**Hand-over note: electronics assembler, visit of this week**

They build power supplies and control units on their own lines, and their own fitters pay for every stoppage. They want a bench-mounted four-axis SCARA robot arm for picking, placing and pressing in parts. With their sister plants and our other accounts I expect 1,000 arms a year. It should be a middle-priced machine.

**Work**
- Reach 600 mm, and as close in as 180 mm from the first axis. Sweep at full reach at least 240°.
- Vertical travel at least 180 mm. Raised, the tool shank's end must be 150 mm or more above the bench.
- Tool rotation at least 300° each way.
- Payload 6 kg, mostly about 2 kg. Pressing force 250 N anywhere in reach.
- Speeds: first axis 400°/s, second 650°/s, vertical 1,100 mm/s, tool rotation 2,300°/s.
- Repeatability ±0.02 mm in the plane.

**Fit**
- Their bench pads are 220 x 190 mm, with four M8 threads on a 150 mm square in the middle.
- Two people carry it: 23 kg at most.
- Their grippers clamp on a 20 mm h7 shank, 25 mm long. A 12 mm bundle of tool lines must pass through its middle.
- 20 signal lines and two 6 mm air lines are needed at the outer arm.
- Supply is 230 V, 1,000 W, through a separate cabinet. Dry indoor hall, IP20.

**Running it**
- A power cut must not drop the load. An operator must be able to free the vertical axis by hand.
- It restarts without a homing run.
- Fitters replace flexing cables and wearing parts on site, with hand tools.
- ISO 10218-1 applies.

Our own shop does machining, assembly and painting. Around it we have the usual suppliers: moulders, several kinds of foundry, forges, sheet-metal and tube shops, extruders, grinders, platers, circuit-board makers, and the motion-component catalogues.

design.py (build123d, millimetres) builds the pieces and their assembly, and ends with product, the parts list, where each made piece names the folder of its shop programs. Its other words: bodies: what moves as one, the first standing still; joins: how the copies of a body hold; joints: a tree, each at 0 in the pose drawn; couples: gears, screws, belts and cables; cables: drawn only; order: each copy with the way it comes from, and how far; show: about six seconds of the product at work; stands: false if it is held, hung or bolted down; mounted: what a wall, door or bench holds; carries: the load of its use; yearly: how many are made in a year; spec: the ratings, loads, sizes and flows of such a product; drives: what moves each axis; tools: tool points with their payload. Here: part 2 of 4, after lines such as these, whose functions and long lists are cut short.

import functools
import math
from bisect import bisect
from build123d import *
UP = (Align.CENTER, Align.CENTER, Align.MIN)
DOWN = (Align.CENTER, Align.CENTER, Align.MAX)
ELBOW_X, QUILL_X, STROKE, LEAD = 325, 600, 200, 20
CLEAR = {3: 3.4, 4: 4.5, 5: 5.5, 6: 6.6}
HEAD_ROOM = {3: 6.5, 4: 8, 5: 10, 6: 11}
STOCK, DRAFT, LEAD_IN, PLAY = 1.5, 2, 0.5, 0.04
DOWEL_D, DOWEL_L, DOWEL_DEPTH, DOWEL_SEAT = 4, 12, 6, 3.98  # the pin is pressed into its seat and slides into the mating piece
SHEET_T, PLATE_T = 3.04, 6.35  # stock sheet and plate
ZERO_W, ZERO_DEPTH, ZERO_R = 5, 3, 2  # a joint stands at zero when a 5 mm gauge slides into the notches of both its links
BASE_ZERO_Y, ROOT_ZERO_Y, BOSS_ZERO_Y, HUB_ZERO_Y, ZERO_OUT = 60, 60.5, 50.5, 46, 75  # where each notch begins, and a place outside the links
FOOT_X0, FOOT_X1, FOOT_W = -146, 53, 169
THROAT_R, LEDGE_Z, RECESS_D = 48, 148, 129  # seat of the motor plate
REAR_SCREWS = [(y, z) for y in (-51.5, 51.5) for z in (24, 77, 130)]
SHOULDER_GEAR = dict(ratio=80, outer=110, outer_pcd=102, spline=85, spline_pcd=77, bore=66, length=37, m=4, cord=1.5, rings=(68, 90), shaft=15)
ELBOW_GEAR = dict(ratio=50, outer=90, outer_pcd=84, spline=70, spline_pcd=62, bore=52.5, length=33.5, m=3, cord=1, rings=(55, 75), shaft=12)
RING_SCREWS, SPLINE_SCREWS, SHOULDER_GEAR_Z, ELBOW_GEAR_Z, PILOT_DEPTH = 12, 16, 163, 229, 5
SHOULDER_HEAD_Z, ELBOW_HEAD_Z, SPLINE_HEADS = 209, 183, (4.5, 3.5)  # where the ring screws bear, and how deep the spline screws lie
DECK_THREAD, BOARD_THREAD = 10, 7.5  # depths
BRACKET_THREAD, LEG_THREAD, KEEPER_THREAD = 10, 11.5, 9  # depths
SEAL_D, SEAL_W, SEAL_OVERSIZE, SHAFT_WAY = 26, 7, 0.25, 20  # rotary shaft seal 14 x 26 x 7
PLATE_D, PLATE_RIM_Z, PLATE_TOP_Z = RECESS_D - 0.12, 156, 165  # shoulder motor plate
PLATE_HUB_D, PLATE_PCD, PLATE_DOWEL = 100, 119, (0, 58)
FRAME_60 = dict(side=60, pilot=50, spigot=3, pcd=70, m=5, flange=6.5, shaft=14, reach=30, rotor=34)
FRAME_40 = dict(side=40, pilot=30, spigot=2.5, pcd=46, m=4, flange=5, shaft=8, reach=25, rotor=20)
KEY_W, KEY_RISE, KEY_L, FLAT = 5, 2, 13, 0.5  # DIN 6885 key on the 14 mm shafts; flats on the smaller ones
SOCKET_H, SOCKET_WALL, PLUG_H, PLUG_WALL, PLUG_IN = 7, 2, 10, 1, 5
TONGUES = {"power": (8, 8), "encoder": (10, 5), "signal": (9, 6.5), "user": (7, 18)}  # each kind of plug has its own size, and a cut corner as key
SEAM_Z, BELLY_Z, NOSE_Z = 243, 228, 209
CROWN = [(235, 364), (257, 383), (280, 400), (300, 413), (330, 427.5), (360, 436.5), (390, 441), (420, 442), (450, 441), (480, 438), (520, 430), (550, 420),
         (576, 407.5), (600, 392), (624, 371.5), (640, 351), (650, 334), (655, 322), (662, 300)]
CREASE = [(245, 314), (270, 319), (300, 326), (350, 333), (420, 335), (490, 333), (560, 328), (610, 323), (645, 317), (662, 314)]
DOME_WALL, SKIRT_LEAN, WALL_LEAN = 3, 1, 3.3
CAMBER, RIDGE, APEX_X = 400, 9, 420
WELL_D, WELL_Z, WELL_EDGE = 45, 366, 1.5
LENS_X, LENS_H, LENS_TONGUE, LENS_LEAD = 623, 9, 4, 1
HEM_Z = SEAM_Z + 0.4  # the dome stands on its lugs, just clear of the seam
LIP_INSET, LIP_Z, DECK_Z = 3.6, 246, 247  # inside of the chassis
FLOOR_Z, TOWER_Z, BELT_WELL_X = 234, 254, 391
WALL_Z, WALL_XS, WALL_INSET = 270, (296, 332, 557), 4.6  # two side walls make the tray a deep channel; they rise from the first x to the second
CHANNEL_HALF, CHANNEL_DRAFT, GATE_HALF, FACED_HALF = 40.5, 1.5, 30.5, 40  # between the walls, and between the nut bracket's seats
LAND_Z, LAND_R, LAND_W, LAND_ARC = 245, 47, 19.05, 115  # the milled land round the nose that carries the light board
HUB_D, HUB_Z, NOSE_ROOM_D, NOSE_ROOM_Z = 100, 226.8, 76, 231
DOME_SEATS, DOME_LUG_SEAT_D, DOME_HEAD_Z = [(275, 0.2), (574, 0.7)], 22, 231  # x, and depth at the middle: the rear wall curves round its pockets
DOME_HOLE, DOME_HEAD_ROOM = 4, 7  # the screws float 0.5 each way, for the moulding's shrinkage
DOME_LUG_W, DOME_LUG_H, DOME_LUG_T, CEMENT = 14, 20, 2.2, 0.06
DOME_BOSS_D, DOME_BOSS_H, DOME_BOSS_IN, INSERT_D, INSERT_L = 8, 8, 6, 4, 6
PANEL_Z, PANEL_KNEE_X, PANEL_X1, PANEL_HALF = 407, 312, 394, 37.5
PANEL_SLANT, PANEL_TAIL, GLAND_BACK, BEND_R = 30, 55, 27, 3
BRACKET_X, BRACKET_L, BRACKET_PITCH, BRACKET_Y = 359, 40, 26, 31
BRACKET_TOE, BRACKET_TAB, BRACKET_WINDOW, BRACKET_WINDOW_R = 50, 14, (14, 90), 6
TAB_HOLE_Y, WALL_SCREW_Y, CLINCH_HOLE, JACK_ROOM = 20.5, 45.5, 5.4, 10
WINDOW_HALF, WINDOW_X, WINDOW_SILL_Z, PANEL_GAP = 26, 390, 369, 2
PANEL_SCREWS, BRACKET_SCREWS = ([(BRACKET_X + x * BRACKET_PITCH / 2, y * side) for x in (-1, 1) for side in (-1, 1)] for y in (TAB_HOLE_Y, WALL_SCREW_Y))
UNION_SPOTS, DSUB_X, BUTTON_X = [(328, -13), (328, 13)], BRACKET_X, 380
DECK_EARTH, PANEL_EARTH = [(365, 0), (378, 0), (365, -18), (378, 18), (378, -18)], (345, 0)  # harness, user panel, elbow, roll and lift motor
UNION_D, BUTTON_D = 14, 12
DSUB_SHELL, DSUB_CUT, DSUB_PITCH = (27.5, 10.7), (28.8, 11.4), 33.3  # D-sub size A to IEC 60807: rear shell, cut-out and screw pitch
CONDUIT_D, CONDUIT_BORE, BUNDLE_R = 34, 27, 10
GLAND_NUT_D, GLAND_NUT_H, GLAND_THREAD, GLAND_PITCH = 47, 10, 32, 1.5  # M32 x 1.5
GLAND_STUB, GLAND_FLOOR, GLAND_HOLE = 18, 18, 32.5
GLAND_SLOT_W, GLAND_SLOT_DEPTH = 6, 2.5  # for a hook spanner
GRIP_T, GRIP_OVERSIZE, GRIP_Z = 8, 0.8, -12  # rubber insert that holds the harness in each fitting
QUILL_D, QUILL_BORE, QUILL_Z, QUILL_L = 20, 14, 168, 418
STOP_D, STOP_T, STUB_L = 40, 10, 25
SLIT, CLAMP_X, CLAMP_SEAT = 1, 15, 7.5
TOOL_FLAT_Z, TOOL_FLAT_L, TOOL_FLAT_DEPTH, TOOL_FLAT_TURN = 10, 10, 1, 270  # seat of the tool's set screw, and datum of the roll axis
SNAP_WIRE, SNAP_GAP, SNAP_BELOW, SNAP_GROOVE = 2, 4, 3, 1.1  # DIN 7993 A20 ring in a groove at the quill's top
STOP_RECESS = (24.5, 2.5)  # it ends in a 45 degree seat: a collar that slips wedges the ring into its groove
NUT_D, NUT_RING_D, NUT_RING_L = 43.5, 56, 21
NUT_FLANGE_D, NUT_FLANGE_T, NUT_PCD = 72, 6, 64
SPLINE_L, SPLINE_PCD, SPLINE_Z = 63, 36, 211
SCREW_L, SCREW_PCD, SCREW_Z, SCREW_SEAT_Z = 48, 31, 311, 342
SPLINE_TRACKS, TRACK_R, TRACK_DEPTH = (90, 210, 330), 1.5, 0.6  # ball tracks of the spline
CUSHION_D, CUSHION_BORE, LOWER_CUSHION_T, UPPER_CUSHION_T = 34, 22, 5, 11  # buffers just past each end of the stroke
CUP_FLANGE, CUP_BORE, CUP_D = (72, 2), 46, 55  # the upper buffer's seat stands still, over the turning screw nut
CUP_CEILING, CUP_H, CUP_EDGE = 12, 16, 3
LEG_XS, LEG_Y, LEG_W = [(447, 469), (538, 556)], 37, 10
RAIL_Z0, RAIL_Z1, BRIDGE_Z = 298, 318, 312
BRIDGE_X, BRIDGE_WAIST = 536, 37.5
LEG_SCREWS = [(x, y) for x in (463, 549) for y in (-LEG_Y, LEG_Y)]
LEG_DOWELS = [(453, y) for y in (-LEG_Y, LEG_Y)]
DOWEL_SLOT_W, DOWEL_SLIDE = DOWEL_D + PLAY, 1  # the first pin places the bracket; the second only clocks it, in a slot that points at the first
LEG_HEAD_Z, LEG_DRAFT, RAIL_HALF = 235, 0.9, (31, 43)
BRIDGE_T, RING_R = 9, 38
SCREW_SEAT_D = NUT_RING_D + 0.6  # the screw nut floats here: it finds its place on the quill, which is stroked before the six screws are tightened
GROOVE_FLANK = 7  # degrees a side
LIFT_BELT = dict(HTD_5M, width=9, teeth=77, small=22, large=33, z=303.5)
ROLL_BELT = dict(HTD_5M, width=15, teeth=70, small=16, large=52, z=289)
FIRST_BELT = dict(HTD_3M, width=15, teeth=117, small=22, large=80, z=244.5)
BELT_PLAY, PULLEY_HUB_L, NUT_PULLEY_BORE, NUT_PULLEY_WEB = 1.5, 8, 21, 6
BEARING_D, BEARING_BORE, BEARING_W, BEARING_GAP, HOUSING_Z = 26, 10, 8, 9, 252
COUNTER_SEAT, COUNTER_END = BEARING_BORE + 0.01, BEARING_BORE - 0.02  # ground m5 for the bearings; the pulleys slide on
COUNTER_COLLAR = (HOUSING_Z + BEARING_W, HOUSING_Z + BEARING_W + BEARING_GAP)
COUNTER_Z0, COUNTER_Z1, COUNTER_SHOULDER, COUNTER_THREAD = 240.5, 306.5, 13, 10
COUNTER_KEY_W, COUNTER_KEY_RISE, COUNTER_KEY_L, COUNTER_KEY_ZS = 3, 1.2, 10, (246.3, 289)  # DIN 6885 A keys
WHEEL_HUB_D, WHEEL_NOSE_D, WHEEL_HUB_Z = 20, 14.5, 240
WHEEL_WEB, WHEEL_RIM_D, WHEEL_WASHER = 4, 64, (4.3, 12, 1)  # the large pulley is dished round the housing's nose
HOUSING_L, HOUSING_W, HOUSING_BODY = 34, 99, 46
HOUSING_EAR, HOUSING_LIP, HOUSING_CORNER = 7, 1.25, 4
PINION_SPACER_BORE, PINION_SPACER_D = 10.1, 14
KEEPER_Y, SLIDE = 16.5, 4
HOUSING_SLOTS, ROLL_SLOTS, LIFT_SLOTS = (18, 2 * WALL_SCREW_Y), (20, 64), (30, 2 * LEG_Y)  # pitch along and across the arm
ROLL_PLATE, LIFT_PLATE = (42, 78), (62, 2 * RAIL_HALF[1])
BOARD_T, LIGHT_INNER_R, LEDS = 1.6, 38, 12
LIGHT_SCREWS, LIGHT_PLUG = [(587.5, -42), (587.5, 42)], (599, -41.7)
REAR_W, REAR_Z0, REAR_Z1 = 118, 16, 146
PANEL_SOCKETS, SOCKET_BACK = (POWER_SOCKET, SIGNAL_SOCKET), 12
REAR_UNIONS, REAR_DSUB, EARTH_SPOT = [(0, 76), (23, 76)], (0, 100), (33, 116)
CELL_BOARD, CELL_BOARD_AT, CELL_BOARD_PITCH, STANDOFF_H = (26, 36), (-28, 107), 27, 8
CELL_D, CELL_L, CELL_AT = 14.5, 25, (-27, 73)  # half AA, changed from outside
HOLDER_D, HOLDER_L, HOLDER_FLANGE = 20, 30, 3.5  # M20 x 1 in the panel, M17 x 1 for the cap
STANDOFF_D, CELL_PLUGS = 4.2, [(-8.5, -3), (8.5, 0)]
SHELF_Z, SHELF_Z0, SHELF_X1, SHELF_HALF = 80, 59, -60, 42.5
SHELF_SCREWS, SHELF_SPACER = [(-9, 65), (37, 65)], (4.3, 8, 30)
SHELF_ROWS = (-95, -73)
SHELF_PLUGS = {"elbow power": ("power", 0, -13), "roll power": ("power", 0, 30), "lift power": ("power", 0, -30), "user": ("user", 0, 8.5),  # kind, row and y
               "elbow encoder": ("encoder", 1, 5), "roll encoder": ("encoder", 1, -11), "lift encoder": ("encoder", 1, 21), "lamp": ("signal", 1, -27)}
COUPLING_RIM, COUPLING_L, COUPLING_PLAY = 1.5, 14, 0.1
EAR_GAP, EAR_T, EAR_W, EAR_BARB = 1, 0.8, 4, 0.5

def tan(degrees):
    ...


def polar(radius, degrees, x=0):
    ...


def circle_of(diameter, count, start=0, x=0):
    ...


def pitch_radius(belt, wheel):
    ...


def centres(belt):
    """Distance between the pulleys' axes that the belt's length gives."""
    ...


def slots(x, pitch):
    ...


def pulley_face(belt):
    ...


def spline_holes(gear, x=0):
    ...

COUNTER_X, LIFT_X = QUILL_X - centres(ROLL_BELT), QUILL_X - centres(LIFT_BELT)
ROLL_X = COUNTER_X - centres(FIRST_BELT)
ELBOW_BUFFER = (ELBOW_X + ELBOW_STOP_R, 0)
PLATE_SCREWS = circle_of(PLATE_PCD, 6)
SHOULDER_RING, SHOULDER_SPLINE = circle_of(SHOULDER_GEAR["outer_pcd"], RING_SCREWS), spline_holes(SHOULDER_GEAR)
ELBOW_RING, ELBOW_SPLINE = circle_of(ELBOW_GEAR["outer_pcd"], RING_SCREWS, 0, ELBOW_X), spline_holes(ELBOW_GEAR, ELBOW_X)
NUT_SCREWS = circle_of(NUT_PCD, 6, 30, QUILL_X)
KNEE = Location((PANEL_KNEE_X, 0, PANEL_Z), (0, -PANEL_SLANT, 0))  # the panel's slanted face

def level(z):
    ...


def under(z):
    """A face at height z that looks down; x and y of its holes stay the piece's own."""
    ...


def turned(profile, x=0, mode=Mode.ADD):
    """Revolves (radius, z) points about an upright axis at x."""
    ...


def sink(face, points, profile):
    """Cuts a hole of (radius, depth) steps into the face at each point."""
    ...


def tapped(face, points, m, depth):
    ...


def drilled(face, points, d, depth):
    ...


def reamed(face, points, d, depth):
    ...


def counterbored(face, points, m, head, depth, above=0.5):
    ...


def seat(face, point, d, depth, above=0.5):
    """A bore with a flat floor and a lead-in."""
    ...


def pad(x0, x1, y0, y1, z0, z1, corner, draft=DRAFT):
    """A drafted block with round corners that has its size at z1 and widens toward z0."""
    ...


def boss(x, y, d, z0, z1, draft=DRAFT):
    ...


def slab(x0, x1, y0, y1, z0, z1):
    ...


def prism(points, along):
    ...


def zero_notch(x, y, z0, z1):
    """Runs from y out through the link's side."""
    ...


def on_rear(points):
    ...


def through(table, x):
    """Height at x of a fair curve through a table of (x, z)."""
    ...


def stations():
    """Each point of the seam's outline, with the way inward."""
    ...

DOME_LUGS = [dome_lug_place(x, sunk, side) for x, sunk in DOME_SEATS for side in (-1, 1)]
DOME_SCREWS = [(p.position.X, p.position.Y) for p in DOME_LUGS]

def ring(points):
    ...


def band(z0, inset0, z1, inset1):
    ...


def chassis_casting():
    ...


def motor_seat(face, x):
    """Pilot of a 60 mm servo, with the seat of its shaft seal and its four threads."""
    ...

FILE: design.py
def make_chassis():
    with BuildPart() as chassis:
        add(chassis_casting())
        add([slab(240, 670, -70, 70, WALL_Z, WALL_Z + 5), slab(240, BELT_WELL_X, -FACED_HALF, FACED_HALF, DECK_Z, WALL_Z),
             slab(WALL_XS[2] + 3, 670, -70, 70, DECK_Z, WALL_Z), slab(ROLL_X - 20, ROLL_X + 20, -FACED_HALF, FACED_HALF, TOWER_Z, WALL_Z)], mode=Mode.SUBTRACT)
        with BuildSketch(level(LAND_Z)):
            SlotArc(Edge.make_three_point_arc(*(polar(LAND_R, a, QUILL_X) for a in (-LAND_ARC, 0, LAND_ARC))), LAND_W)
            with Locations(DOME_SCREWS):
                Circle(DOME_LUG_SEAT_D / 2)
        extrude(amount=DECK_Z - LAND_Z + 1, dir=(0, 0, 1), mode=Mode.SUBTRACT)
        add(slab(ELBOW_X - 60, ELBOW_X + 60, -60, 60, HUB_Z - 5, HUB_Z), mode=Mode.SUBTRACT)
        seat(under(HUB_Z), (ELBOW_X, 0), ELBOW_GEAR["spline"], ELBOW_GEAR_Z - HUB_Z)
        deck = level(DECK_Z)
        motor_seat(deck, ELBOW_X)
        counterbored(deck, ELBOW_SPLINE, ELBOW_GEAR["m"], SPLINE_HEADS[1], DECK_Z - ELBOW_GEAR_Z + 1)
        seat(deck, (QUILL_X, 0), NUT_RING_D, DECK_Z - NOSE_ROOM_Z + 1)
        tapped(deck, [*NUT_SCREWS, *DECK_EARTH], 4, DECK_THREAD)
        tapped(level(LAND_Z), LIGHT_SCREWS, 3, BOARD_THREAD)
        tapped(level(TOWER_Z), slots(ROLL_X, ROLL_SLOTS), 4, DECK_THREAD)
        tapped(level(WALL_Z), BRACKET_SCREWS + slots(COUNTER_X, HOUSING_SLOTS), 4, DECK_THREAD)
        reamed(level(WALL_Z), LEG_DOWELS, DOWEL_SEAT, DOWEL_DEPTH)
        counterbored(under(BELLY_Z), LEG_SCREWS, 5, LEG_HEAD_Z - BELLY_Z, WALL_Z - BELLY_Z + 1, 20)
        drilled(under(NOSE_Z), DOME_SCREWS, DOME_HEAD_ROOM, DOME_HEAD_Z - NOSE_Z)
        drilled(under(DOME_HEAD_Z), DOME_SCREWS, DOME_HOLE, DECK_Z - DOME_HEAD_Z)
        drilled(under(BELLY_Z), [ELBOW_BUFFER], 8, DECK_Z - BELLY_Z)
        zero_notch(ELBOW_X, HUB_ZERO_Y, HUB_Z - 1, HUB_Z + ZERO_DEPTH)
    return chassis.part


@functools.cache
def dome_body(wall=0, foot=HEM_Z):
    """The dome's outside or, with a wall, its room: skirt, crease, leaning flank, ridge and cambered crown, lofted ring by ring."""
    slope = lambda x: math.atan(through(CROWN, x + 0.5) - through(CROWN, x - 0.5))
    crown = [(x + wall * math.sin(slope(x)), z - wall * math.cos(slope(x))) for x, z in CROWN]
    roof = lambda p: Vector(p.X, p.Y, through(crown, p.X) - p.Y ** 2 / CAMBER)
    apex, columns = roof(Vector(APEX_X, 0)), []
    for p, n in stations():
        hem, crease = (p + n * (wall + (z - SEAM_Z) * tan(SKIRT_LEAN)) + Vector(0, 0, z) for z in (foot, through(CREASE, p.X) - wall / 2))
        flank, low, high = n * tan(WALL_LEAN) + Vector(0, 0, 1), 0, 150
        while high - low > 1e-4:  # where the flank meets the crown
            mid = (low + high) / 2
            low, high = (mid, high) if roof(crease + flank * mid).Z > crease.Z + mid else (low, mid)
        corner, blend = crease + flank * low, min(RIDGE - 0.8 * wall, 0.6 * low)
        start, end = corner - flank * blend, roof(corner + n * (blend / (roof(corner + n) - corner).length))
        ridge = [start * (1 - t) ** 2 + corner * 2 * t * (1 - t) + end * t * t for t in (0, 0.25, 0.5, 0.75, 1)]
        top = [roof(end + (apex - end) * t) for t in (0.04, 0.08, 0.12, 0.16, 0.26, 0.36, 0.46, 0.56, 0.66, 0.76, 0.86, 0.96)]
        columns.append([hem, crease, *ridge, *top[:-1], Vector(top[-1].X, top[-1].Y, apex.Z - 0.03)])
    rings = [ring(row) for row in zip(*columns)]
    skins = [Shell.make_loft(rings[a:b + 1], ruled=b - a == 1) for a, b in ((0, 1), (1, 2), (2, 6), (6, 10), (10, 14), (14, 18))]
    return Solid(Shell([Face(rings[0]), Face(rings[-1]), *(f for skin in skins for f in skin.faces())])).fix()


def below_panel(depth):
    """All that lies more than depth under the dome's ledge, which stands clear over the user panel."""
    x, z = PANEL_KNEE_X + (depth - PANEL_GAP) * tan(PANEL_SLANT / 2), PANEL_Z + PANEL_GAP - depth
    return prism([(x - 90, -60, z - 90 * tan(PANEL_SLANT)), (x, -60, z), (420, -60, z), (420, -60, 330), (x - 90, -60, 330)], (0, 120, 0))


def panel_recess(wall=0):
    return pad(225, PANEL_X1 + wall, -PANEL_HALF - wall, PANEL_HALF + wall, 450, 365, 7 + wall, 1).cut(below_panel(wall - DOME_WALL))


@functools.cache
def dome_outside():
    """The dome as the cavity's steel forms it: with the quill's well, the panel's recess with its window, and the sill that passes under the conduit fitting."""
    window = pad(230, WINDOW_X - 0.7, 0.7 - WINDOW_HALF, WINDOW_HALF - 0.7, 420, 366, 5, 1).cut(below_panel(0.5))
    sill = pad(230, 263, 4 - WINDOW_HALF, WINDOW_HALF - 4, 400, WINDOW_SILL_Z, 2, 3)
    with BuildPart() as outside:
        add(dome_body())
        add(boss(QUILL_X, 0, WELL_D, 430, WELL_Z - 1, 1), mode=Mode.SUBTRACT)
        fillet([e for e in outside.faces().filter_by(GeomType.CONE).edges() if e.bounding_box().min.Z > WELL_Z], WELL_EDGE)
        add([panel_recess(), window, sill], mode=Mode.SUBTRACT)
    return outside.part


def lens_notch(gap=0):
    """The lens' outline seen from the side: its ends sweep down to the seam."""
    with BuildSketch(Plane.XZ.offset(-70)) as side:
        Polygon((LENS_X - 2 + gap, SEAM_Z - 2), (670, SEAM_Z - 2), (670, SEAM_Z + LENS_H - gap), (LENS_X + 5 + gap, SEAM_Z + LENS_H - gap), align=None)
        fillet(side.vertices().group_by(Axis.Y)[-1].sort_by(Axis.X)[0], 8 - gap)
    return Solid.extrude(side.sketch.face(), (0, -140, 0))


def lug_plate(thick=DOME_LUG_T, gap=0, foot=0):
    """A lug's flat back or, with a gap for the cement, its seat; it leans with the dome's skirt."""
    back, half = DOME_BOSS_IN - DOME_LUG_H * tan(SKIRT_LEAN) + gap, DOME_LUG_W / 2 + gap
    return pad(back - thick, back, -half, half, foot, DOME_LUG_H + gap, 0.2 + gap, SKIRT_LEAN)


@functools.cache
def dome_room():
    """The room inside the dome, which the mould's core fills."""
    edge = SEAM_Z + LENS_H
    lead_in = band(edge - 0.5, DOME_WALL - LENS_LEAD - 0.2, edge + 2, DOME_WALL + 0.6).intersect(pad(LENS_X + 8, 700, -70, 70, edge - 1, edge + 3, 1)).solid()
    seats = [lug * lug_plate(DOME_BOSS_IN, CEMENT, SEAM_Z - 1 - LAND_Z) for lug in DOME_LUGS]
    return dome_body(DOME_WALL, SEAM_Z - 1).cut(panel_recess(DOME_WALL), boss(QUILL_X, 0, WELL_D + 4, 430, WELL_Z, 1)).fuse(lead_in, *seats)


def make_dome():
    with BuildPart() as dome:
        add(dome_outside())
        add(dome_room(), mode=Mode.SUBTRACT)
        add(lens_notch(), mode=Mode.SUBTRACT)
    return dome.part


def make_dome_lug():
    with BuildPart() as lug:
        add(lug_plate())
        add(boss(0, 0, DOME_BOSS_D, 0, DOME_BOSS_H, 1))
        drilled(level(DOME_BOSS_H), [(0, 0)], INSERT_D, DOME_BOSS_H)
    return lug.part


LENS_FOOT, LENS_STEP, LENS_GAP = SEAM_Z + 0.1, SEAM_Z + LENS_H - 0.4, 0.4


def make_light_lens():
    lean = lambda z: (z - SEAM_Z) * tan(SKIRT_LEAN)
    back, top = DOME_WALL + 2.6, LENS_STEP + LENS_TONGUE
    with BuildPart() as lens:
        add(band(LENS_FOOT, 0, top, lean(top)))
        add(lens_notch(LENS_GAP), mode=Mode.INTERSECT)
        with BuildPart(mode=Mode.PRIVATE) as tongue:  # its sloping face leads the dome's wall home
            add(band(LENS_STEP - 2, DOME_WALL - 0.5, LENS_STEP - 0.5, DOME_WALL - 0.4))
            add(band(LENS_STEP - 1, DOME_WALL, top, DOME_WALL + 0.3 + LENS_LEAD))
            add(pad(LENS_X + 9, 700, -70, 70, LENS_STEP - 3, top + 1, 1), mode=Mode.INTERSECT)
        add(tongue.part)
        add(band(SEAM_Z - 1, DOME_WALL - 0.1, LENS_STEP - 2, DOME_WALL + 0.1), mode=Mode.SUBTRACT)
        add(band(LENS_STEP - 3, back + 0.1, top + 1, back - 0.1), mode=Mode.SUBTRACT)
    return lens.part


# ---------------------------------------------------------------- drive parts made in the shop
def make_shoulder_plate():
    rim, hub, top, c = PLATE_D / 2, PLATE_HUB_D / 2, PLATE_TOP_Z, LEAD_IN
    with BuildPart() as plate:
        turned([(0, LEDGE_Z), (rim - c, LEDGE_Z), (rim, LEDGE_Z + c), (rim, PLATE_RIM_Z), (hub, PLATE_RIM_Z), (hub, top - c), (hub - c, top), (0, top)])
        seat(level(top), (0, 0), SHOULDER_GEAR["spline"], top - SHOULDER_GEAR_Z)
        motor_seat(under(LEDGE_Z), 0)
        counterbored(under(LEDGE_Z), SHOULDER_SPLINE, SHOULDER_GEAR["m"], SPLINE_HEADS[0], top - LEDGE_Z)
        drilled(under(LEDGE_Z), PLATE_SCREWS, CLEAR[5], 9)
        drilled(under(LEDGE_Z), [PLATE_DOWEL], DOWEL_D, 9)
    return plate.part


def bridge_outline(z, inset):
    half, r, x = BRIDGE_WAIST - inset, RING_R + 1.2 - inset, QUILL_X - 22
    touch = polar(r, 94, QUILL_X)
    corners = [(*touch, z), (x, half, z), (BRIDGE_X + inset, half, z), (BRIDGE_X + inset, -half, z), (x, -half, z), (touch[0], -touch[1], z)]
    return Wire([*Wire.make_polygon(corners, close=False).edges(), Edge.make_three_point_arc(corners[-1], (QUILL_X + r, 0, z), corners[0])])


@functools.cache
def nut_bracket_casting():
    with BuildPart() as bracket:
        add(Solid.make_loft([bridge_outline(BRIDGE_Z, 0), bridge_outline(BRIDGE_Z + BRIDGE_T, BRIDGE_T * tan(DRAFT))], ruled=True))
        add(boss(QUILL_X, 0, 2 * RING_R, BRIDGE_Z + 1, SCREW_SEAT_Z + STOCK, 1.2))
        with BuildPart(mode=Mode.PRIVATE) as blend:  # where the ring meets the bridge
            deck = BRIDGE_Z + BRIDGE_T
            turned([(0, deck), (RING_R + 3.5, deck), (RING_R + 1.3, deck + 0.9), (RING_R + 0.3, deck + 3), (0, deck + 3)], QUILL_X)
            extrude(Face(bridge_outline(deck, 0.5)), 4, dir=(0, 0, 1), taper=DRAFT, mode=Mode.INTERSECT)
        add(blend.part)
        for side in (-1, 1):
            y0, y1 = sorted(side * y for y in RAIL_HALF)
            add([pad(LEG_XS[0][0] - 3, LEG_XS[1][1] + 1, y0, y1, BRIDGE_Z, z, 5) for z in (RAIL_Z0, RAIL_Z1 + STOCK)])
            add([pad(*xs, side * LEG_Y - LEG_W / 2, side * LEG_Y + LEG_W / 2, RAIL_Z0 + 1, WALL_Z - STOCK, 4.5, LEG_DRAFT) for xs in LEG_XS])
        add(boss(QUILL_X, 0, NUT_RING_D - 2 * STOCK - 2, BRIDGE_Z - 1, SCREW_SEAT_Z + 3, 1.2), mode=Mode.SUBTRACT)
    return bracket.part


def make_nut_bracket():
    with BuildPart() as bracket:
        add(nut_bracket_casting())
        add(slab(400, 660, -60, 60, WALL_Z, SCREW_SEAT_Z), mode=Mode.INTERSECT)
        add(slab(400, BRIDGE_X - 2, -60, 60, RAIL_Z1, SCREW_SEAT_Z), mode=Mode.SUBTRACT)
        seat(level(SCREW_SEAT_Z), (QUILL_X, 0), SCREW_SEAT_D, SCREW_SEAT_Z - BRIDGE_Z + 1)
        tapped(level(SCREW_SEAT_Z), NUT_SCREWS, 4, BRACKET_THREAD)
        tapped(level(RAIL_Z1), slots(LIFT_X, LIFT_SLOTS), 4, BRACKET_THREAD)
        tapped(under(WALL_Z), LEG_SCREWS, 5, LEG_THREAD)
        reamed(under(WALL_Z), LEG_DOWELS, DOWEL_D, DOWEL_DEPTH + 1)
        with BuildSketch(level(WALL_Z)):
            with Locations(LEG_DOWELS[1]):
                SlotCenterToCenter(DOWEL_SLIDE, DOWEL_SLOT_W, rotation=90)
        extrude(amount=DOWEL_DEPTH + 1, mode=Mode.SUBTRACT)
    return bracket.part


def make_buffer_seat():
    (flange, t), r, bore, way = CUP_FLANGE, CUP_D / 2, CUP_BORE / 2, CUSHION_BORE / 2
    with BuildPart() as cup:
        turned([(bore, 0), (flange / 2, 0), (flange / 2, t), (r, t), (r, CUP_H - CUP_EDGE), (r - CUP_EDGE, CUP_H), (way, CUP_H), (way, CUP_CEILING), (bore, CUP_CEILING)])
        drilled(level(t), circle_of(NUT_PCD, 6, 30), CLEAR[4], t)
    return cup.part


def tip_radius(belt, wheel):
    return pitch_radius(belt, wheel) - belt["land"]


def groove_side(belt, wheel, cutter=0):
    """One side of the groove on the x axis, or the path of a cutter of that radius along it: floor, foot of the flank, and start, middle and end of the tip's radius."""
    (depth, root, nose), tip = belt["groove"], tip_radius(belt, wheel)
    centre, along, across = Vector(tip - depth + root, 0), Vector(polar(1, GROOVE_FLANK)), Vector(polar(1, GROOVE_FLANK + 90))
    start = centre + across * (root + nose)
    corner = start + along * (math.sqrt((tip - nose) ** 2 - start.dot(across) ** 2) - start.dot(along))
    ways = (-across, corner.normalized() - across, corner)
    return [centre - Vector(root - cutter, 0), centre + across * (root - cutter), *(corner + way.normalized() * (nose + cutter) for way in ways)]


def toothed_rim(belt, wheel, z):
    """The outline of a pulley: round grooves, leaning flanks and rounded tips."""
    (floor, foot, *tip), step = groove_side(belt, wheel), 360 / belt[wheel]
    across = lambda p: Vector(p.X, -p.Y)
    side = [Edge.make_line(foot, tip[0]), Edge.make_three_point_arc(*tip)]
    land = Edge.make_three_point_arc(tip[-1], polar(tip_radius(belt, wheel), step / 2), across(tip[-1]).rotate(Axis.Z, step))
    tooth = [*(edge.mirror(Plane.XZ) for edge in side), Edge.make_three_point_arc(across(foot), floor, foot), *side, land]
    return Face(Wire([Location((0, 0, z), (0, 0, k * step)) * edge for k in range(belt[wheel]) for edge in tooth]))


# a nut pulley: belt, bolt circle, hub diameter, and the belt's distance from the nut's face
LIFT_PULLEY = (LIFT_BELT, SCREW_PCD, 46.4, SCREW_Z - LIFT_BELT["z"])
ROLL_PULLEY = (ROLL_BELT, SPLINE_PCD, 54, ROLL_BELT["z"] - SPLINE_Z - SPLINE_L)
PULLEY_SPIGOT, HEAD_WELL = 1.5, 4.8


def nut_pulley(belt, circle, hub, rise):
    z0, z1 = rise - pulley_face(belt) / 2, rise + pulley_face(belt) / 2
    with BuildPart() as pulley:
        extrude(toothed_rim(belt, "large", z0), pulley_face(belt), dir=(0, 0, 1))
        turned([(0, -PULLEY_SPIGOT), (hub / 2, -PULLEY_SPIGOT), (hub / 2, z0), (0, z0)])
        seat(under(-PULLEY_SPIGOT), (0, 0), NUT_D, PULLEY_SPIGOT)
        drilled(level(z1), [(0, 0)], circle + 2 * HEAD_WELL, z1 - NUT_PULLEY_WEB)
        drilled(level(NUT_PULLEY_WEB), [(0, 0)], NUT_PULLEY_BORE, NUT_PULLEY_WEB + 1)
        drilled(level(NUT_PULLEY_WEB), circle_of(circle, 6), CLEAR[5], NUT_PULLEY_WEB + 0.5)
    return pulley.part


def make_lift_nut_pulley():
    return nut_pulley(*LIFT_PULLEY)


def make_roll_nut_pulley():
    return nut_pulley(*ROLL_PULLEY)


HOUSING_BORE, HOUSING_DROP = 2 * BEARING_W + BEARING_GAP, WALL_Z - HOUSING_Z

COUNTER_SEATS = [(COUNTER_COLLAR[0] - BEARING_W, COUNTER_COLLAR[0]), (COUNTER_COLLAR[1], COUNTER_COLLAR[1] + BEARING_W)]
PINION_SPACER_H = ROLL_BELT["z"] - pulley_face(ROLL_BELT) / 2 - ROLL_BELT["flange"] - COUNTER_SEATS[1][1]
COUNTER_KEY_FLOOR = BEARING_BORE / 2 + COUNTER_KEY_RISE - COUNTER_KEY_W
COUNTER_KEYS = [Plane((COUNTER_KEY_FLOOR, 0, z), (0, 0, 1), (1, 0, 0)).location for z in COUNTER_KEY_ZS]


def make_countershaft_key():
    with BuildPart() as key:
        with BuildSketch():
            SlotOverall(COUNTER_KEY_L, COUNTER_KEY_W)
        extrude(amount=COUNTER_KEY_W)
    return key.part


def make_countershaft():
    r, c, (z0, z1), key = COUNTER_END / 2, LEAD_IN, COUNTER_COLLAR, make_countershaft_key()
    with BuildPart() as shaft:
        turned([(0, COUNTER_Z0), (r - c, COUNTER_Z0), (r, COUNTER_Z0 + c), (r, z0), (COUNTER_SHOULDER / 2, z0), (COUNTER_SHOULDER / 2, z1), (r, z1),
                (r, COUNTER_Z1 - c), (r - c, COUNTER_Z1), (0, COUNTER_Z1)])
        add([Solid.make_cylinder(COUNTER_SEAT / 2, top - foot, level(foot)) for foot, top in COUNTER_SEATS])
        add([keyway * key for keyway in COUNTER_KEYS], mode=Mode.SUBTRACT)
        tapped(under(COUNTER_Z0), [(0, 0)], 4, COUNTER_THREAD)
    return shaft.part


def make_countershaft_housing():
    """It hangs between the chassis' walls by its ears."""
    height = HOUSING_BORE + HOUSING_LIP
    with BuildPart() as housing:
        with BuildSketch(level(HOUSING_DROP)):
            RectangleRounded(HOUSING_L, HOUSING_W, HOUSING_CORNER)
            with Locations(slots(0, HOUSING_SLOTS)):
                SlotCenterToCenter(SLIDE, CLEAR[4], mode=Mode.SUBTRACT)
        extrude(amount=HOUSING_EAR)
        Box(HOUSING_L, HOUSING_BODY, height, align=UP)
        seat(under(0), (0, 0), BEARING_D, HOUSING_BORE)
        drilled(under(0), [(0, 0)], BEARING_D - 4, height)
        tapped(under(0), [(0, -KEEPER_Y), (0, KEEPER_Y)], 4, KEEPER_THREAD)
    return housing.part


SPACER_PROFILE = [(BEARING_D / 2 - 2, 0), (BEARING_D / 2 - 0.1, 0), (BEARING_D / 2 - 0.1, BEARING_GAP), (BEARING_D / 2 - 2, BEARING_GAP)]


def make_bearing_spacer():
    return ring_of(SPACER_PROFILE)


def motor_plate(frame, size, pitch):
    """Slides in its slots to tighten the belt."""
    with BuildPart() as plate:
        with BuildSketch():
            RectangleRounded(*size, 4)
            Circle(frame["pilot"] / 2, mode=Mode.SUBTRACT)
            with Locations(slots(0, pitch)):
                SlotCenterToCenter(SLIDE, CLEAR[4] + 0.3, mode=Mode.SUBTRACT)
            with Locations(circle_of(frame["pcd"], 4, 45)):
                Circle(frame["m"] / 2, mode=Mode.SUBTRACT)
        extrude(amount=PLATE_T)
    return plate.part


def make_lift_motor_plate():
    return motor_plate(FRAME_60, LIFT_PLATE, LIFT_SLOTS)


def make_roll_motor_plate():
    return motor_plate(FRAME_40, ROLL_PLATE, ROLL_SLOTS)


CLAMP_FACE = Plane((CLAMP_X, CLAMP_SEAT, STOP_T / 2), (1, 0, 0), (0, 1, 0))
CLAMP_HEAD_D, STOP_EDGE = 7.5, 0.5


def make_stop_collar():
    bore, rim, c, recess, floor = QUILL_D / 2, STOP_D / 2, STOP_EDGE, STOP_RECESS[0] / 2, STOP_T - STOP_RECESS[1]
    with BuildPart() as collar:
        turned([(bore + c, 0), (rim - c, 0), (rim, c), (rim, STOP_T - c), (rim - c, STOP_T), (recess, STOP_T), (recess, floor),
                (bore, floor - (recess - bore)), (bore, c)])
        sink(CLAMP_FACE, [(0, 0)], [(CLAMP_HEAD_D / 2, -12), (CLAMP_HEAD_D / 2, 0), (CLEAR[4] / 2, 0), (CLEAR[4] / 2, CLAMP_SEAT), (2, CLAMP_SEAT), (2, 26)])
        add(slab(0, rim + 1, -SLIT / 2, SLIT / 2, -1, STOP_T + 1), mode=Mode.SUBTRACT)
    return collar.part


def ring_of(profile):
    with BuildPart() as part:
        turned(profile)
    return part.part


def washer(bore, d, t):
    return ring_of([(bore / 2, 0), (d / 2, 0), (d / 2, t), (bore / 2, t)])


def make_pinion_spacer():
    """The small pulley stops on it, clear of the housing; it stands on the upper bearing's inner ring."""
    return washer(PINION_SPACER_BORE, PINION_SPACER_D, PINION_SPACER_H)


# ---------------------------------------------------------------- panels and boards
def bend(centre, start, angle, across):
    """A bend of the thin sheet about the line through centre along across; start is the way from there to where it begins."""
    centre, start, across = Vector(centre), Vector(start), Vector(across)
    inner, outer = centre + start * BEND_R, centre + start * (BEND_R + SHEET_T)
    return Solid.revolve(Face(Wire.make_polygon([inner, outer, outer + across, inner + across])), angle, Axis(centre, across))


KNEE_CUT = (BEND_R + SHEET_T) * tan(PANEL_SLANT / 2)
DSUB_SCREWS = [(DSUB_X, side * DSUB_PITCH / 2) for side in (-1, 1)]


def user_panel_deck():
    with BuildSketch() as deck:
        Polygon((PANEL_KNEE_X + KNEE_CUT, -PANEL_HALF), (PANEL_X1, -PANEL_HALF), (PANEL_X1, PANEL_HALF), (PANEL_KNEE_X + KNEE_CUT, PANEL_HALF), align=None)
        fillet(deck.vertices().group_by(Axis.X)[-1], 4)
        for points, d in ((UNION_SPOTS, UNION_D + 0.3), ([(BUTTON_X, 0)], BUTTON_D + 0.3), ([*PANEL_SCREWS, PANEL_EARTH], CLEAR[4]), (DSUB_SCREWS, 3)):
            with Locations(points):
                Circle(d / 2, mode=Mode.SUBTRACT)
        with Locations((DSUB_X, 0)):
            RectangleRounded(*DSUB_CUT[::-1], 2, mode=Mode.SUBTRACT)
    return deck.sketch


def user_panel_slant():
    with BuildSketch() as slant:
        corners = [(-KNEE_CUT, PANEL_HALF), (-GLAND_BACK - 4, PANEL_HALF), (-PANEL_TAIL, 20)]
        Polygon(*corners, *[(x, -y) for x, y in corners[::-1]], align=None)
        fillet([v for v in slant.vertices() if v.X < -GLAND_BACK], 12)
        with Locations((-GLAND_BACK, 0)):
            Circle(GLAND_HOLE / 2, mode=Mode.SUBTRACT)
    return slant.sketch


def make_user_panel():
    deck, slant = user_panel_deck(), user_panel_slant()
    with BuildPart() as panel:
        extrude(Pos(0, 0, PANEL_Z) * deck, SHEET_T, dir=(0, 0, -1))
        add(bend((PANEL_KNEE_X + KNEE_CUT, PANEL_HALF, PANEL_Z - SHEET_T - BEND_R), (0, 0, 1), PANEL_SLANT, (0, -2 * PANEL_HALF, 0)))
        extrude(KNEE * slant, SHEET_T, dir=-Plane(KNEE).z_dir)
    return panel.part


BRACKET_H = PANEL_Z - SHEET_T - WALL_Z


def make_panel_bracket():
    half, y0, y1, z1 = BRACKET_L / 2, BRACKET_Y, BRACKET_Y + SHEET_T, BRACKET_H - SHEET_T
    with BuildPart() as bracket:
        add(slab(-half, half, y1 + BEND_R, BRACKET_TOE, 0, SHEET_T))
        add(bend((half, y1 + BEND_R, SHEET_T + BEND_R), (0, 0, -1), 90, (-BRACKET_L, 0, 0)))
        add(slab(-half, half, y0, y1, SHEET_T + BEND_R, z1 - BEND_R))
        add(bend((-half, y0 - BEND_R, z1 - BEND_R), (0, 1, 0), 90, (BRACKET_L, 0, 0)))
        add(slab(-half, half, BRACKET_TAB, y0 - BEND_R, z1, BRACKET_H))
        with BuildSketch(Plane.XZ.offset(-y1)):
            with Locations((0, BRACKET_H / 2)):
                RectangleRounded(*BRACKET_WINDOW, BRACKET_WINDOW_R)
        extrude(amount=SHEET_T, mode=Mode.SUBTRACT)
        drilled(level(BRACKET_H), [(0, BRACKET_TAB)], JACK_ROOM, SHEET_T)
        drilled(level(SHEET_T), [(x * BRACKET_PITCH / 2, WALL_SCREW_Y) for x in (-1, 1)], CLEAR[4], SHEET_T)
        drilled(level(BRACKET_H), [(x * BRACKET_PITCH / 2, TAB_HOLE_Y) for x in (-1, 1)], CLINCH_HOLE, SHEET_T)
    return bracket.part


SOCKET_SCREWS = [(s["at"][0] + dy * s["pitch"] / 2, s["at"][1] + dz * s["pitch"] / 2) for s in PANEL_SOCKETS for dy in (-1, 1) for dz in (-1, 1)]
REAR_DSUB_SCREWS = [(REAR_DSUB[0] + side * DSUB_PITCH / 2, REAR_DSUB[1]) for side in (-1, 1)]
CELL_BOARD_SCREWS = [(CELL_BOARD_AT[0], CELL_BOARD_AT[1] + side * CELL_BOARD_PITCH / 2) for side in (-1, 1)]
REAR_TAPS = [*SOCKET_SCREWS, *REAR_DSUB_SCREWS]


def make_rear_panel():
    with BuildPart() as panel:
        with BuildSketch():
            with Locations((0, (REAR_Z0 + REAR_Z1) / 2)):
                RectangleRounded(REAR_W, REAR_Z1 - REAR_Z0, 5)
            for points, d in (([*REAR_SCREWS, *SHELF_SCREWS, EARTH_SPOT], CLEAR[4]), *(([s["at"]], s["hole"]) for s in PANEL_SOCKETS), (REAR_UNIONS, UNION_D + 0.3),
                              ([CELL_AT], HOLDER_D + 0.3), (CELL_BOARD_SCREWS, STANDOFF_D), (REAR_TAPS, 3)):
                with Locations(on_rear(points)):
                    Circle(d / 2, mode=Mode.SUBTRACT)
            with Locations(on_rear([REAR_DSUB])):
                RectangleRounded(*DSUB_CUT, 2, mode=Mode.SUBTRACT)
        extrude(amount=SHEET_T)
    return panel.part


SHELF_X0 = FOOT_X0 + SHELF_SPACER[2]
SHELF_KNEE = SHELF_X0 + SHEET_T + BEND_R


def coupling_size(kind, grow=0):
    """Over its body and both ears."""
    along, across = TONGUES[kind]
    return along + 2 * (SOCKET_WALL + EAR_GAP + EAR_T + grow), across + 2 * (SOCKET_WALL + grow)


def plug_shelf_top():
    with BuildSketch() as top:
        with Locations(((SHELF_KNEE + SHELF_X1) / 2, 0)):
            Rectangle(SHELF_X1 - SHELF_KNEE, 2 * SHELF_HALF)
        fillet(top.vertices().group_by(Axis.X)[-1], 4)
        for kind, row, y in SHELF_PLUGS.values():
            with Locations((SHELF_ROWS[row], y)):
                Rectangle(*coupling_size(kind, COUPLING_PLAY), mode=Mode.SUBTRACT)
    return top.sketch


def make_plug_shelf():
    top, knee = plug_shelf_top(), SHELF_Z - SHEET_T - BEND_R
    with BuildPart() as shelf:
        extrude(Pos(0, 0, SHELF_Z) * top, SHEET_T, dir=(0, 0, -1))
        add(bend((SHELF_KNEE, SHELF_HALF, knee), (0, 0, 1), 90, (0, -2 * SHELF_HALF, 0)))
        add(slab(SHELF_X0, SHELF_X0 + SHEET_T, -SHELF_HALF, SHELF_HALF, SHELF_Z0, knee))
        drilled(Plane.YZ.offset(SHELF_X0 + SHEET_T), SHELF_SCREWS, 4, SHEET_T)
    return shelf.part


# the light board's left half, about the quill: the end of its inner arc, then its outer edge, which follows the dome and the lens
LIGHT_EDGE = [(-17, 34), (-17, 47), (3, 45), (21, 42), (29, 40), (36, 37), (42, 32), (47.5, 23.5), (50.5, 12.5), (51, 0)]


def light_outline():
    return LIGHT_EDGE + [(x, -y) for x, y in LIGHT_EDGE[-2::-1]]


def make_light_board():
    corners = light_outline()
    with BuildPart() as board:
        with BuildSketch():
            with BuildLine():
                Polyline(corners)
                ThreePointArc(corners[-1], (LIGHT_INNER_R, 0), corners[0])
            make_face()
            with Locations([(x - QUILL_X, y) for x, y in LIGHT_SCREWS]):
                Circle(1.6, mode=Mode.SUBTRACT)
        extrude(amount=BOARD_T)
    return board.part


def make_battery_board():
    with BuildPart() as board:
        with BuildSketch():
            Rectangle(*CELL_BOARD)
            with GridLocations(0, CELL_BOARD_PITCH, 1, 2):
                Circle(1.6, mode=Mode.SUBTRACT)
        extrude(amount=BOARD_T)
    return board.part


# ---------------------------------------------------------------- bought: strain wave units
HAT_T, ROLLER, WAVE_WEB = 4, 4.5, 3
SPLINE_THREAD, RING_THREAD = 11, 9
WAVE_WASHER = (5.3, 15, 1)  # under the end screw; it keeps the key in


def groove_profile(gear, which, z, way):
    r, w, depth = (gear["rings"][which] + gear["cord"]) / 2, 0.68 * gear["cord"], 0.78 * gear["cord"]
    return [(r - w, z), (r + w, z), (r + w, z + way * depth), (r - w, z + way * depth)]


def circular_spline(gear):
    """The toothed ring, in one with the crossed roller bearing's inner race and rollers."""
    bore, rim, top = gear["bore"] / 2, (gear["spline"] - PLAY / 2) / 2, gear["length"] - HAT_T - 2
    race = top - 8
    with BuildPart() as part:
        turned([(bore, 0), (rim - 0.3, 0), (rim, 0.3), (rim, race - ROLLER), (rim + ROLLER, race), (rim, race + ROLLER), (rim, top), (bore + 2, top), (bore + 2, 14),
                (bore, 14)])
        turned(groove_profile(gear, 0, 0, 1), mode=Mode.SUBTRACT)
        drilled(under(0), spline_holes(gear), gear["m"], SPLINE_THREAD + 1)
    return part.part


def bearing_ring(gear):
    bore, rim, top = gear["spline"] / 2 + 0.04, (gear["outer"] - PLAY / 2) / 2, gear["length"] - HAT_T
    race = top - 10
    with BuildPart() as part:
        turned([(bore, 11), (rim, 11), (rim, top), (bore, top), (bore, race + ROLLER), (bore + ROLLER, race), (bore, race - ROLLER)])
        drilled(level(top), circle_of(gear["outer_pcd"], RING_SCREWS), gear["m"], RING_THREAD + 1)
    return part.part


def flexspline(gear):
    tube, rim, root, top = gear["bore"] / 2 - 0.05, (gear["outer"] - PLAY / 2) / 2, gear["spline_pcd"] / 2 - 2, gear["length"]
    with BuildPart() as part:
        turned([(tube - 0.9, 1.5), (tube, 1.5), (tube, top - 2.5), (root, top - 2.5), (root, top - HAT_T), (rim, top - HAT_T), (rim, top - 0.3), (rim - 0.3, top),
                (root, top), (root, top - 1.6), (tube - 0.9, top - 1.6)])
        turned(groove_profile(gear, 1, top, -1), mode=Mode.SUBTRACT)
        drilled(level(top), circle_of(gear["outer_pcd"], RING_SCREWS), CLEAR[gear["m"]], HAT_T)
    return part.part


def wave_generator(gear):
    """Hub, Oldham coupling, cam and ball race are drawn as one"""
    cam, bore, end = gear["bore"] / 2 - 1, FRAME_60["shaft"] / 2, gear["shaft"]
    with BuildPart() as part:
        turned([(bore + 0.5, 1), (13, 1), (13, 5), (cam - 7, 5), (cam - 7, 3), (cam, 3), (cam, 11), (cam - 7, 11), (cam - 7, 9), (13, 9), (13, end + WAVE_WEB),
                (CLEAR[5] / 2, end + WAVE_WEB), (CLEAR[5] / 2, end), (bore, end), (bore, 1.5)])
        add(slab(0, bore + KEY_RISE + 0.2, -KEY_W / 2, KEY_W / 2, 0, end + WAVE_WEB), mode=Mode.SUBTRACT)
    return part.part


def make_wave_key():
    with BuildPart() as key:
        Box(KEY_L + WAVE_WEB, KEY_W, KEY_W, align=UP)
        chamfer(key.edges(), 0.3)
    return key.part


def make_shaft_seal():
    r, rim = FRAME_60["shaft"] / 2, (SEAL_D + SEAL_OVERSIZE) / 2
    return ring_of([(r + 1, 0), (rim, 0), (rim, SEAL_W), (rim - 1.5, SEAL_W), (rim - 1.5, 1.5), (r + 2, 1.5), (r + 2, 6), (r + 0.6, 6), (r - 0.04, 4.5),
                    (r + 1, 2.5)])


def o_ring(gear, which):
    return Solid.make_torus((gear["rings"][which] + gear["cord"]) / 2, gear["cord"] / 2)


# ---------------------------------------------------------------- bought: servo motors, face on z = 0, shaft up
SHIELD = 11


def motor_block(motor, z0, z1):
    """A length of the square frame, with its corners relieved for the fixing screws."""
    with BuildSketch(level(z0), mode=Mode.PRIVATE) as frame:
        Rectangle(motor["side"], motor["side"])
        with PolarLocations(motor["pcd"] / 2 + 4, 4, 45):
            SlotCenterToCenter(8, HEAD_ROOM[motor["m"]] + 0.4, mode=Mode.SUBTRACT)
    return extrude(frame.sketch, z1 - z0, dir=(0, 0, 1), mode=Mode.PRIVATE)


def socket_places(motor):
    """Power socket and encoder socket: z points out of each."""
    x, y, back = motor["side"] / 2 + SOCKET_H, motor["side"] / 8, motor["case"] + motor["brake"]
    return {"power": Location((x, -y, 12 - back), (0, 90, 0)), "encoder": Location((x, y, -back - motor["encoder"] / 2), (0, 90, 0))}


def plug_tongue(kind, grow=0):
    a, b = (size / 2 + grow for size in TONGUES[kind])
    return prism([(-a, -b, 0), (a, -b, 0), (a, b - 2, 0), (a - 2, b, 0), (-a, b, 0)], (0, 0, -PLUG_IN))


def socket_body(kind, height):
    a, b = (size / 2 + SOCKET_WALL for size in TONGUES[kind])
    return slab(-a, a, -b, b, -height, 0).cut(plug_tongue(kind))


def motor_socket(motor, kind):
    return socket_places(motor)[kind] * socket_body(kind, SOCKET_H + 1)


def plug_size(kind):
    return *(size + 2 * PLUG_WALL for size in TONGUES[kind]), PLUG_H


def plug(kind):
    with BuildPart() as part:
        Box(*plug_size(kind), align=UP)
        fillet(part.edges().filter_by(Axis.Z), 1.5)
        add(plug_tongue(kind, 0.02))
    return part.part


def coupling(kind):
    """A socket that snaps into the shelf by two ears; its mouth is on z = 0."""
    root, tip, catch = TONGUES[kind][0] / 2 + SOCKET_WALL, coupling_size(kind)[0] / 2, -COUPLING_RIM - SHEET_T - COUPLING_PLAY
    ear = [(root, -COUPLING_L), (tip, -COUPLING_L), (tip, catch - 3), (tip + COUPLING_PLAY + EAR_BARB, catch), (tip, catch), (tip, catch + 2), (tip - EAR_T, catch + 2),
           (tip - EAR_T, 1.5 - COUPLING_L), (root, 1.5 - COUPLING_L)]
    with BuildPart() as part:
        Box(*coupling_size(kind, COUPLING_RIM), COUPLING_RIM, align=DOWN)
        add(plug_tongue(kind), mode=Mode.SUBTRACT)
        add(socket_body(kind, COUPLING_L))
        add([prism([(side * x, -EAR_W / 2, z) for x, z in ear], (0, EAR_W, 0)) for side in (-1, 1)])
    return part.part


def stator_profile(motor):
    bore, rim = motor["rotor"] / 2 + 0.4, motor["side"] / 2 - 3
    return [(bore, -SHIELD), (rim, -SHIELD), (rim, SHIELD - 3 - motor["case"]), (bore, SHIELD - 3 - motor["case"])]


def motor_case(motor):
    with BuildPart() as case:
        with BuildSketch():
            RectangleRounded(motor["side"], motor["side"], 4)
        extrude(amount=-motor["flange"])
        add(motor_block(motor, -motor["case"], -motor["flange"]))
        pilot = (motor["pilot"] - PLAY / 2) / 2
        turned([(0, 0), (pilot, 0), (pilot, motor["spigot"] - 0.3), (pilot - 0.3, motor["spigot"]), (0, motor["spigot"])])
        drilled(level(0), circle_of(motor["pcd"], 4, 45), CLEAR[motor["m"]], motor["flange"])
        drilled(level(motor["spigot"]), [(0, 0)], motor["shaft"] + 0.06, motor["case"] + 5)
        (_, z1), (rim, _), (_, z0), _ = stator_profile(motor)
        turned([(0, z0), (rim, z0), (rim, z1), (0, z1)], mode=Mode.SUBTRACT)
        if not motor["brake"]:
            add(motor_socket(motor, "power"))
    return case.part


def motor_stator(motor):
    return ring_of(stator_profile(motor))


def motor_rotor(motor):
    r, core, end, z0 = motor["shaft"] / 2, motor["rotor"] / 2, motor["reach"], SHIELD - 2.9 - motor["case"]
    tail = -motor["case"] - motor["brake"] - 10
    with BuildPart() as rotor:
        turned([(0, tail), (r, tail), (r, z0), (core, z0), (core, -SHIELD - 0.1), (r, -SHIELD - 0.1), (r, end - 0.5), (r - 0.5, end), (0, end)])
        if motor["end"] == "open keyway":
            add(slab(r + KEY_RISE - KEY_W, r + 1, -KEY_W / 2, KEY_W / 2, end - KEY_L, end), mode=Mode.SUBTRACT)
            drilled(level(end), [(0, 0)], 5, 12)
        elif motor["end"] == "key":
            add(slab(0, r + KEY_RISE, -KEY_W / 2, KEY_W / 2, end - 1 - KEY_L, end - 1))
        else:
            add(slab(r - FLAT, r + 1, -r, r, 5, end), mode=Mode.SUBTRACT)
    return rotor.part


def motor_brake(motor):
    with BuildPart() as brake:
        add(motor_block(motor, -motor["case"] - motor["brake"], -motor["case"]))
        drilled(level(-motor["case"]), [(0, 0)], motor["shaft"] + 1, motor["brake"])
        add(motor_socket(motor, "power"))
    return brake.part


def motor_encoder(motor):
    top = -motor["case"] - motor["brake"]
    with BuildPart() as encoder:
        add(motor_block(motor, top - motor["encoder"], top))
        drilled(level(top), [(0, 0)], motor["rotor"], motor["encoder"] - 8)
        add(motor_socket(motor, "encoder"))
    return encoder.part


# ---------------------------------------------------------------- bought: quill, rotary nuts, belts and small pulleys
def tracks(radius, z0, length):
    return [Solid.make_cylinder(radius, length, Plane((*polar(QUILL_D / 2 + TRACK_R - TRACK_DEPTH, a), z0))) for a in SPLINE_TRACKS]


def make_quill():
    """The tool clamps on the 20 h7 stub below the lower collar; the ball screw's helical track is left out"""
    r, bore = QUILL_D / 2, QUILL_BORE / 2
    with BuildPart() as quill:
        turned([(bore, 0), (r - LEAD_IN, 0), (r, LEAD_IN), (r, QUILL_L - LEAD_IN), (r - LEAD_IN, QUILL_L), (bore, QUILL_L)])
        add(tracks(TRACK_R, -1, QUILL_L + 2), mode=Mode.SUBTRACT)
        add(Rot(0, 0, TOOL_FLAT_TURN) * slab(r - TOOL_FLAT_DEPTH, r + 1, -r, r, TOOL_FLAT_Z, TOOL_FLAT_Z + TOOL_FLAT_L), mode=Mode.SUBTRACT)
        with Locations((0, 0, QUILL_L - SNAP_BELOW)):
            Torus(r - SNAP_WIRE / 2 + SNAP_GROOVE, SNAP_GROOVE, mode=Mode.SUBTRACT)
    return quill.part


def make_snap_ring():
    gap = math.degrees(2 * math.asin(SNAP_GAP / QUILL_D))
    with BuildPart() as snap_ring:
        Torus(QUILL_D / 2, SNAP_WIRE / 2, major_angle=360 - gap, rotation=(0, 0, gap / 2), align=None)
    return snap_ring.part


def ball_rows(r, z0):
    return [p for z in (z0 + 5, z0 + NUT_RING_L - 5) for p in ((r, z - 2.5), (r + 2.5, z), (r, z + 2.5))]


def make_nut_ring():
    """Outer ring of a rotary nut; its flange bears on z = 0."""
    z0, r = NUT_FLANGE_T - NUT_RING_L, NUT_D / 2 + 0.03
    with BuildPart() as part:
        turned([(r, z0), *ball_rows(r, z0), (r, NUT_FLANGE_T), (NUT_FLANGE_D / 2, NUT_FLANGE_T), (NUT_FLANGE_D / 2, 0), ((NUT_RING_D - PLAY / 2) / 2, 0),
                ((NUT_RING_D - PLAY / 2) / 2, z0)])
        drilled(level(NUT_FLANGE_T), circle_of(NUT_PCD, 6, 30), CLEAR[4], NUT_FLANGE_T)
    return part.part


def rotary_nut(length, ring_z, pulley_seat, circle, splined):
    r, bore = (NUT_D - PLAY / 2) / 2, QUILL_D / 2 + 0.03
    with BuildPart() as nut:
        turned([(bore, 0), (r, 0), *ball_rows(r, ring_z + NUT_FLANGE_T - NUT_RING_L), (r, length), (bore, length)])
        drilled(pulley_seat, circle_of(circle, 6), 5, 9)
        if splined:
            add(tracks(TRACK_R - 0.03, 5, length - 15))
    return nut.part


def make_spline_nut():
    return rotary_nut(SPLINE_L, DECK_Z - SPLINE_Z, level(SPLINE_L), SPLINE_PCD, True)


def make_screw_nut():
    return rotary_nut(SCREW_L, SCREW_SEAT_Z - SCREW_Z, under(0), SCREW_PCD, False)


def belt_point(belt, s, h):
    """The point s along the pitch line, clockwise from the far side of the large pulley, and h outside it."""
    r1, r2, span = pitch_radius(belt, "small"), pitch_radius(belt, "large"), centres(belt)
    a = math.asin((r1 - r2) / span)
    run, wrap = span * math.cos(a), r2 * (math.pi - 2 * a)
    s = (s + run + wrap / 2) % (belt["teeth"] * belt["pitch"])
    if s < run:
        return (r1 + h) * math.sin(a) + s * math.cos(a), (r1 + h) * math.cos(a) - s * math.sin(a)
    if s < run + wrap:
        return polar(r2 + h, math.degrees(math.pi / 2 - a - (s - run) / r2), span)
    if s < 2 * run + wrap:
        return span + (r2 + h) * math.sin(a) - (s - run - wrap) * math.cos(a), -(r2 + h) * math.cos(a) - (s - run - wrap) * math.sin(a)
    return polar(r1 + h, math.degrees(a - math.pi / 2 - (s - 2 * run - wrap) / r1))


def mesh_angle(belt):
    """A tooth lies on the large pulley's x axis; under a belt with an odd number, the small pulley is half a tooth on."""
    return belt["teeth"] % 2 * 180 / belt["small"]


def toothed_belt(belt):
    height, r, root = belt["tooth"]
    lean = math.degrees(math.asin((height - r - root) / (r + root)))
    foot = polar(r + root, lean)[0]
    half = [(foot + u, root + depth) for u, depth in (polar(root, angle) for angle in (180 - lean, 225 - lean / 2, 270))]  # the root's radius: along, and depth
    tooth, inside = [(-u, depth) for u, depth in half[::-1]] + [(0, height)] + half + [(belt["pitch"] - foot, 0)], []
    for k in range(belt["teeth"]):
        points = [belt_point(belt, k * belt["pitch"] + u, -belt["land"] - depth) for u, depth in tooth]
        inside += [*(Edge.make_three_point_arc(*points[n:n + 3]) for n in (0, 2, 4)), Edge.make_line(*points[6:])]
    r1, r2, span = pitch_radius(belt, "small") + belt["back"], pitch_radius(belt, "large") + belt["back"], centres(belt)
    lean = 90 + math.degrees(math.asin((r2 - r1) / span))
    with BuildPart() as loop:
        with BuildLine() as back:
            Line(polar(r1, lean), polar(r2, lean, span))
            ThreePointArc(polar(r2, lean, span), (span + r2, 0), polar(r2, -lean, span))
            Line(polar(r2, -lean, span), polar(r1, -lean))
            ThreePointArc(polar(r1, -lean), (-r1, 0), polar(r1, lean))
        extrude(Face(back.wire(), [Wire(inside)]), amount=belt["width"] / 2, both=True)
    return loop.part


# a flanged stock pulley: belt, bore, hub diameter, its key's width and rise, and the thread of its set screws
ROLL_MOTOR_PULLEY = (FIRST_BELT, FRAME_40["shaft"], None, None, 3)  # without a hub, so that the belt runs close to the motor's bearing
COUNTER_PINION = (ROLL_BELT, BEARING_BORE, 20, (COUNTER_KEY_W, COUNTER_KEY_RISE), 4)
LIFT_MOTOR_PULLEY = (LIFT_BELT, FRAME_60["shaft"], 27, (KEY_W, KEY_RISE), 4)


def set_screw_faces(belt, bore, hub, key, m):
    """Each set screw's tip, with z along the screw; the pulley's teeth are centred on z = 0 and its hub is above."""
    z, angles = pulley_face(belt) / 2 + belt["flange"] + PULLEY_HUB_L / 2 if hub else 0, (90, 180) if key else (0, 90)
    return [Plane((*polar(bore / 2 - FLAT * (a == 0), a), z), (0, 0, 1), (*polar(1, a), 0)) for a in angles]


def hub_keyway(bore, width, rise):
    add(slab(0, bore / 2 + rise + 0.2, -width / 2, width / 2, -20, 20), mode=Mode.SUBTRACT)


def stock_pulley(belt, bore, hub, key, m):
    tip, z0, z1 = tip_radius(belt, "small"), pulley_face(belt) / 2, pulley_face(belt) / 2 + belt["flange"]
    with BuildPart() as pulley:
        extrude(toothed_rim(belt, "small", 0), z0, both=True)
        add([Solid.make_cylinder(tip + 2, belt["flange"], level(z)) for z in (-z1, z0)])
        drilled(level(z1), [(0, 0)], bore, 2 * z1)
        if hub:
            turned([(bore / 2, z1), (hub / 2, z1), (hub / 2, z1 + PULLEY_HUB_L), (bore / 2, z1 + PULLEY_HUB_L)])
        add([Solid.make_cylinder(m / 2, tip, face.offset(-1)) for face in set_screw_faces(belt, bore, hub, key, m)], mode=Mode.SUBTRACT)
        if key:
            hub_keyway(bore, *key)
    return pulley.part


def make_countershaft_wheel():
    """The end screw clamps its hub against the lower bearing's inner ring."""
    z, bore, hub, rim = pulley_face(FIRST_BELT) / 2, BEARING_BORE / 2, WHEEL_HUB_D / 2, WHEEL_RIM_D / 2
    foot, head = WHEEL_HUB_Z - FIRST_BELT["z"], HOUSING_Z - FIRST_BELT["z"]
    with BuildPart() as wheel:
        extrude(toothed_rim(FIRST_BELT, "large", 0), z, both=True)
        drilled(level(z), [(0, 0)], WHEEL_RIM_D, 2 * z)
        turned([(bore, foot), (rim, foot), (rim, foot + WHEEL_WEB), (hub, foot + WHEEL_WEB), (hub, head - 1), (WHEEL_NOSE_D / 2, head - 1), (WHEEL_NOSE_D / 2, head),
                (bore, head)])
        hub_keyway(BEARING_BORE, COUNTER_KEY_W, COUNTER_KEY_RISE)
    return wheel.part


# ---------------------------------------------------------------- bought: fittings, connectors and fasteners
def conduit_fitting(across, high):
    """Swivelling straight fitting, M32 x 1.5; a groove in its bore holds the harness grip."""
    bore, mouth, nut, sleeve, z0, z1 = CONDUIT_BORE / 2, CONDUIT_D / 2 + 0.3, GLAND_NUT_D / 2, across / 2, GRIP_Z - GRIP_T / 2, GRIP_Z + GRIP_T / 2
    lip = bore - 0.3
    with BuildPart() as fitting:
        turned([(lip, -GLAND_STUB), (GLAND_THREAD / 2, -GLAND_STUB), (GLAND_THREAD / 2, 0), (nut, 0), (nut, GLAND_NUT_H - 1), (nut - 1, GLAND_NUT_H),
                (sleeve, GLAND_NUT_H),
                (sleeve, high - 1), (sleeve - 1, high), (mouth, high), (mouth, GLAND_FLOOR), (lip, GLAND_FLOOR), (lip, z1), (bore, z1), (bore, z0), (lip, z0)])
        with PolarLocations(nut, 4, 45):
            Box(2 * GLAND_SLOT_DEPTH, GLAND_SLOT_W, GLAND_NUT_H, align=UP, mode=Mode.SUBTRACT)
    return fitting.part
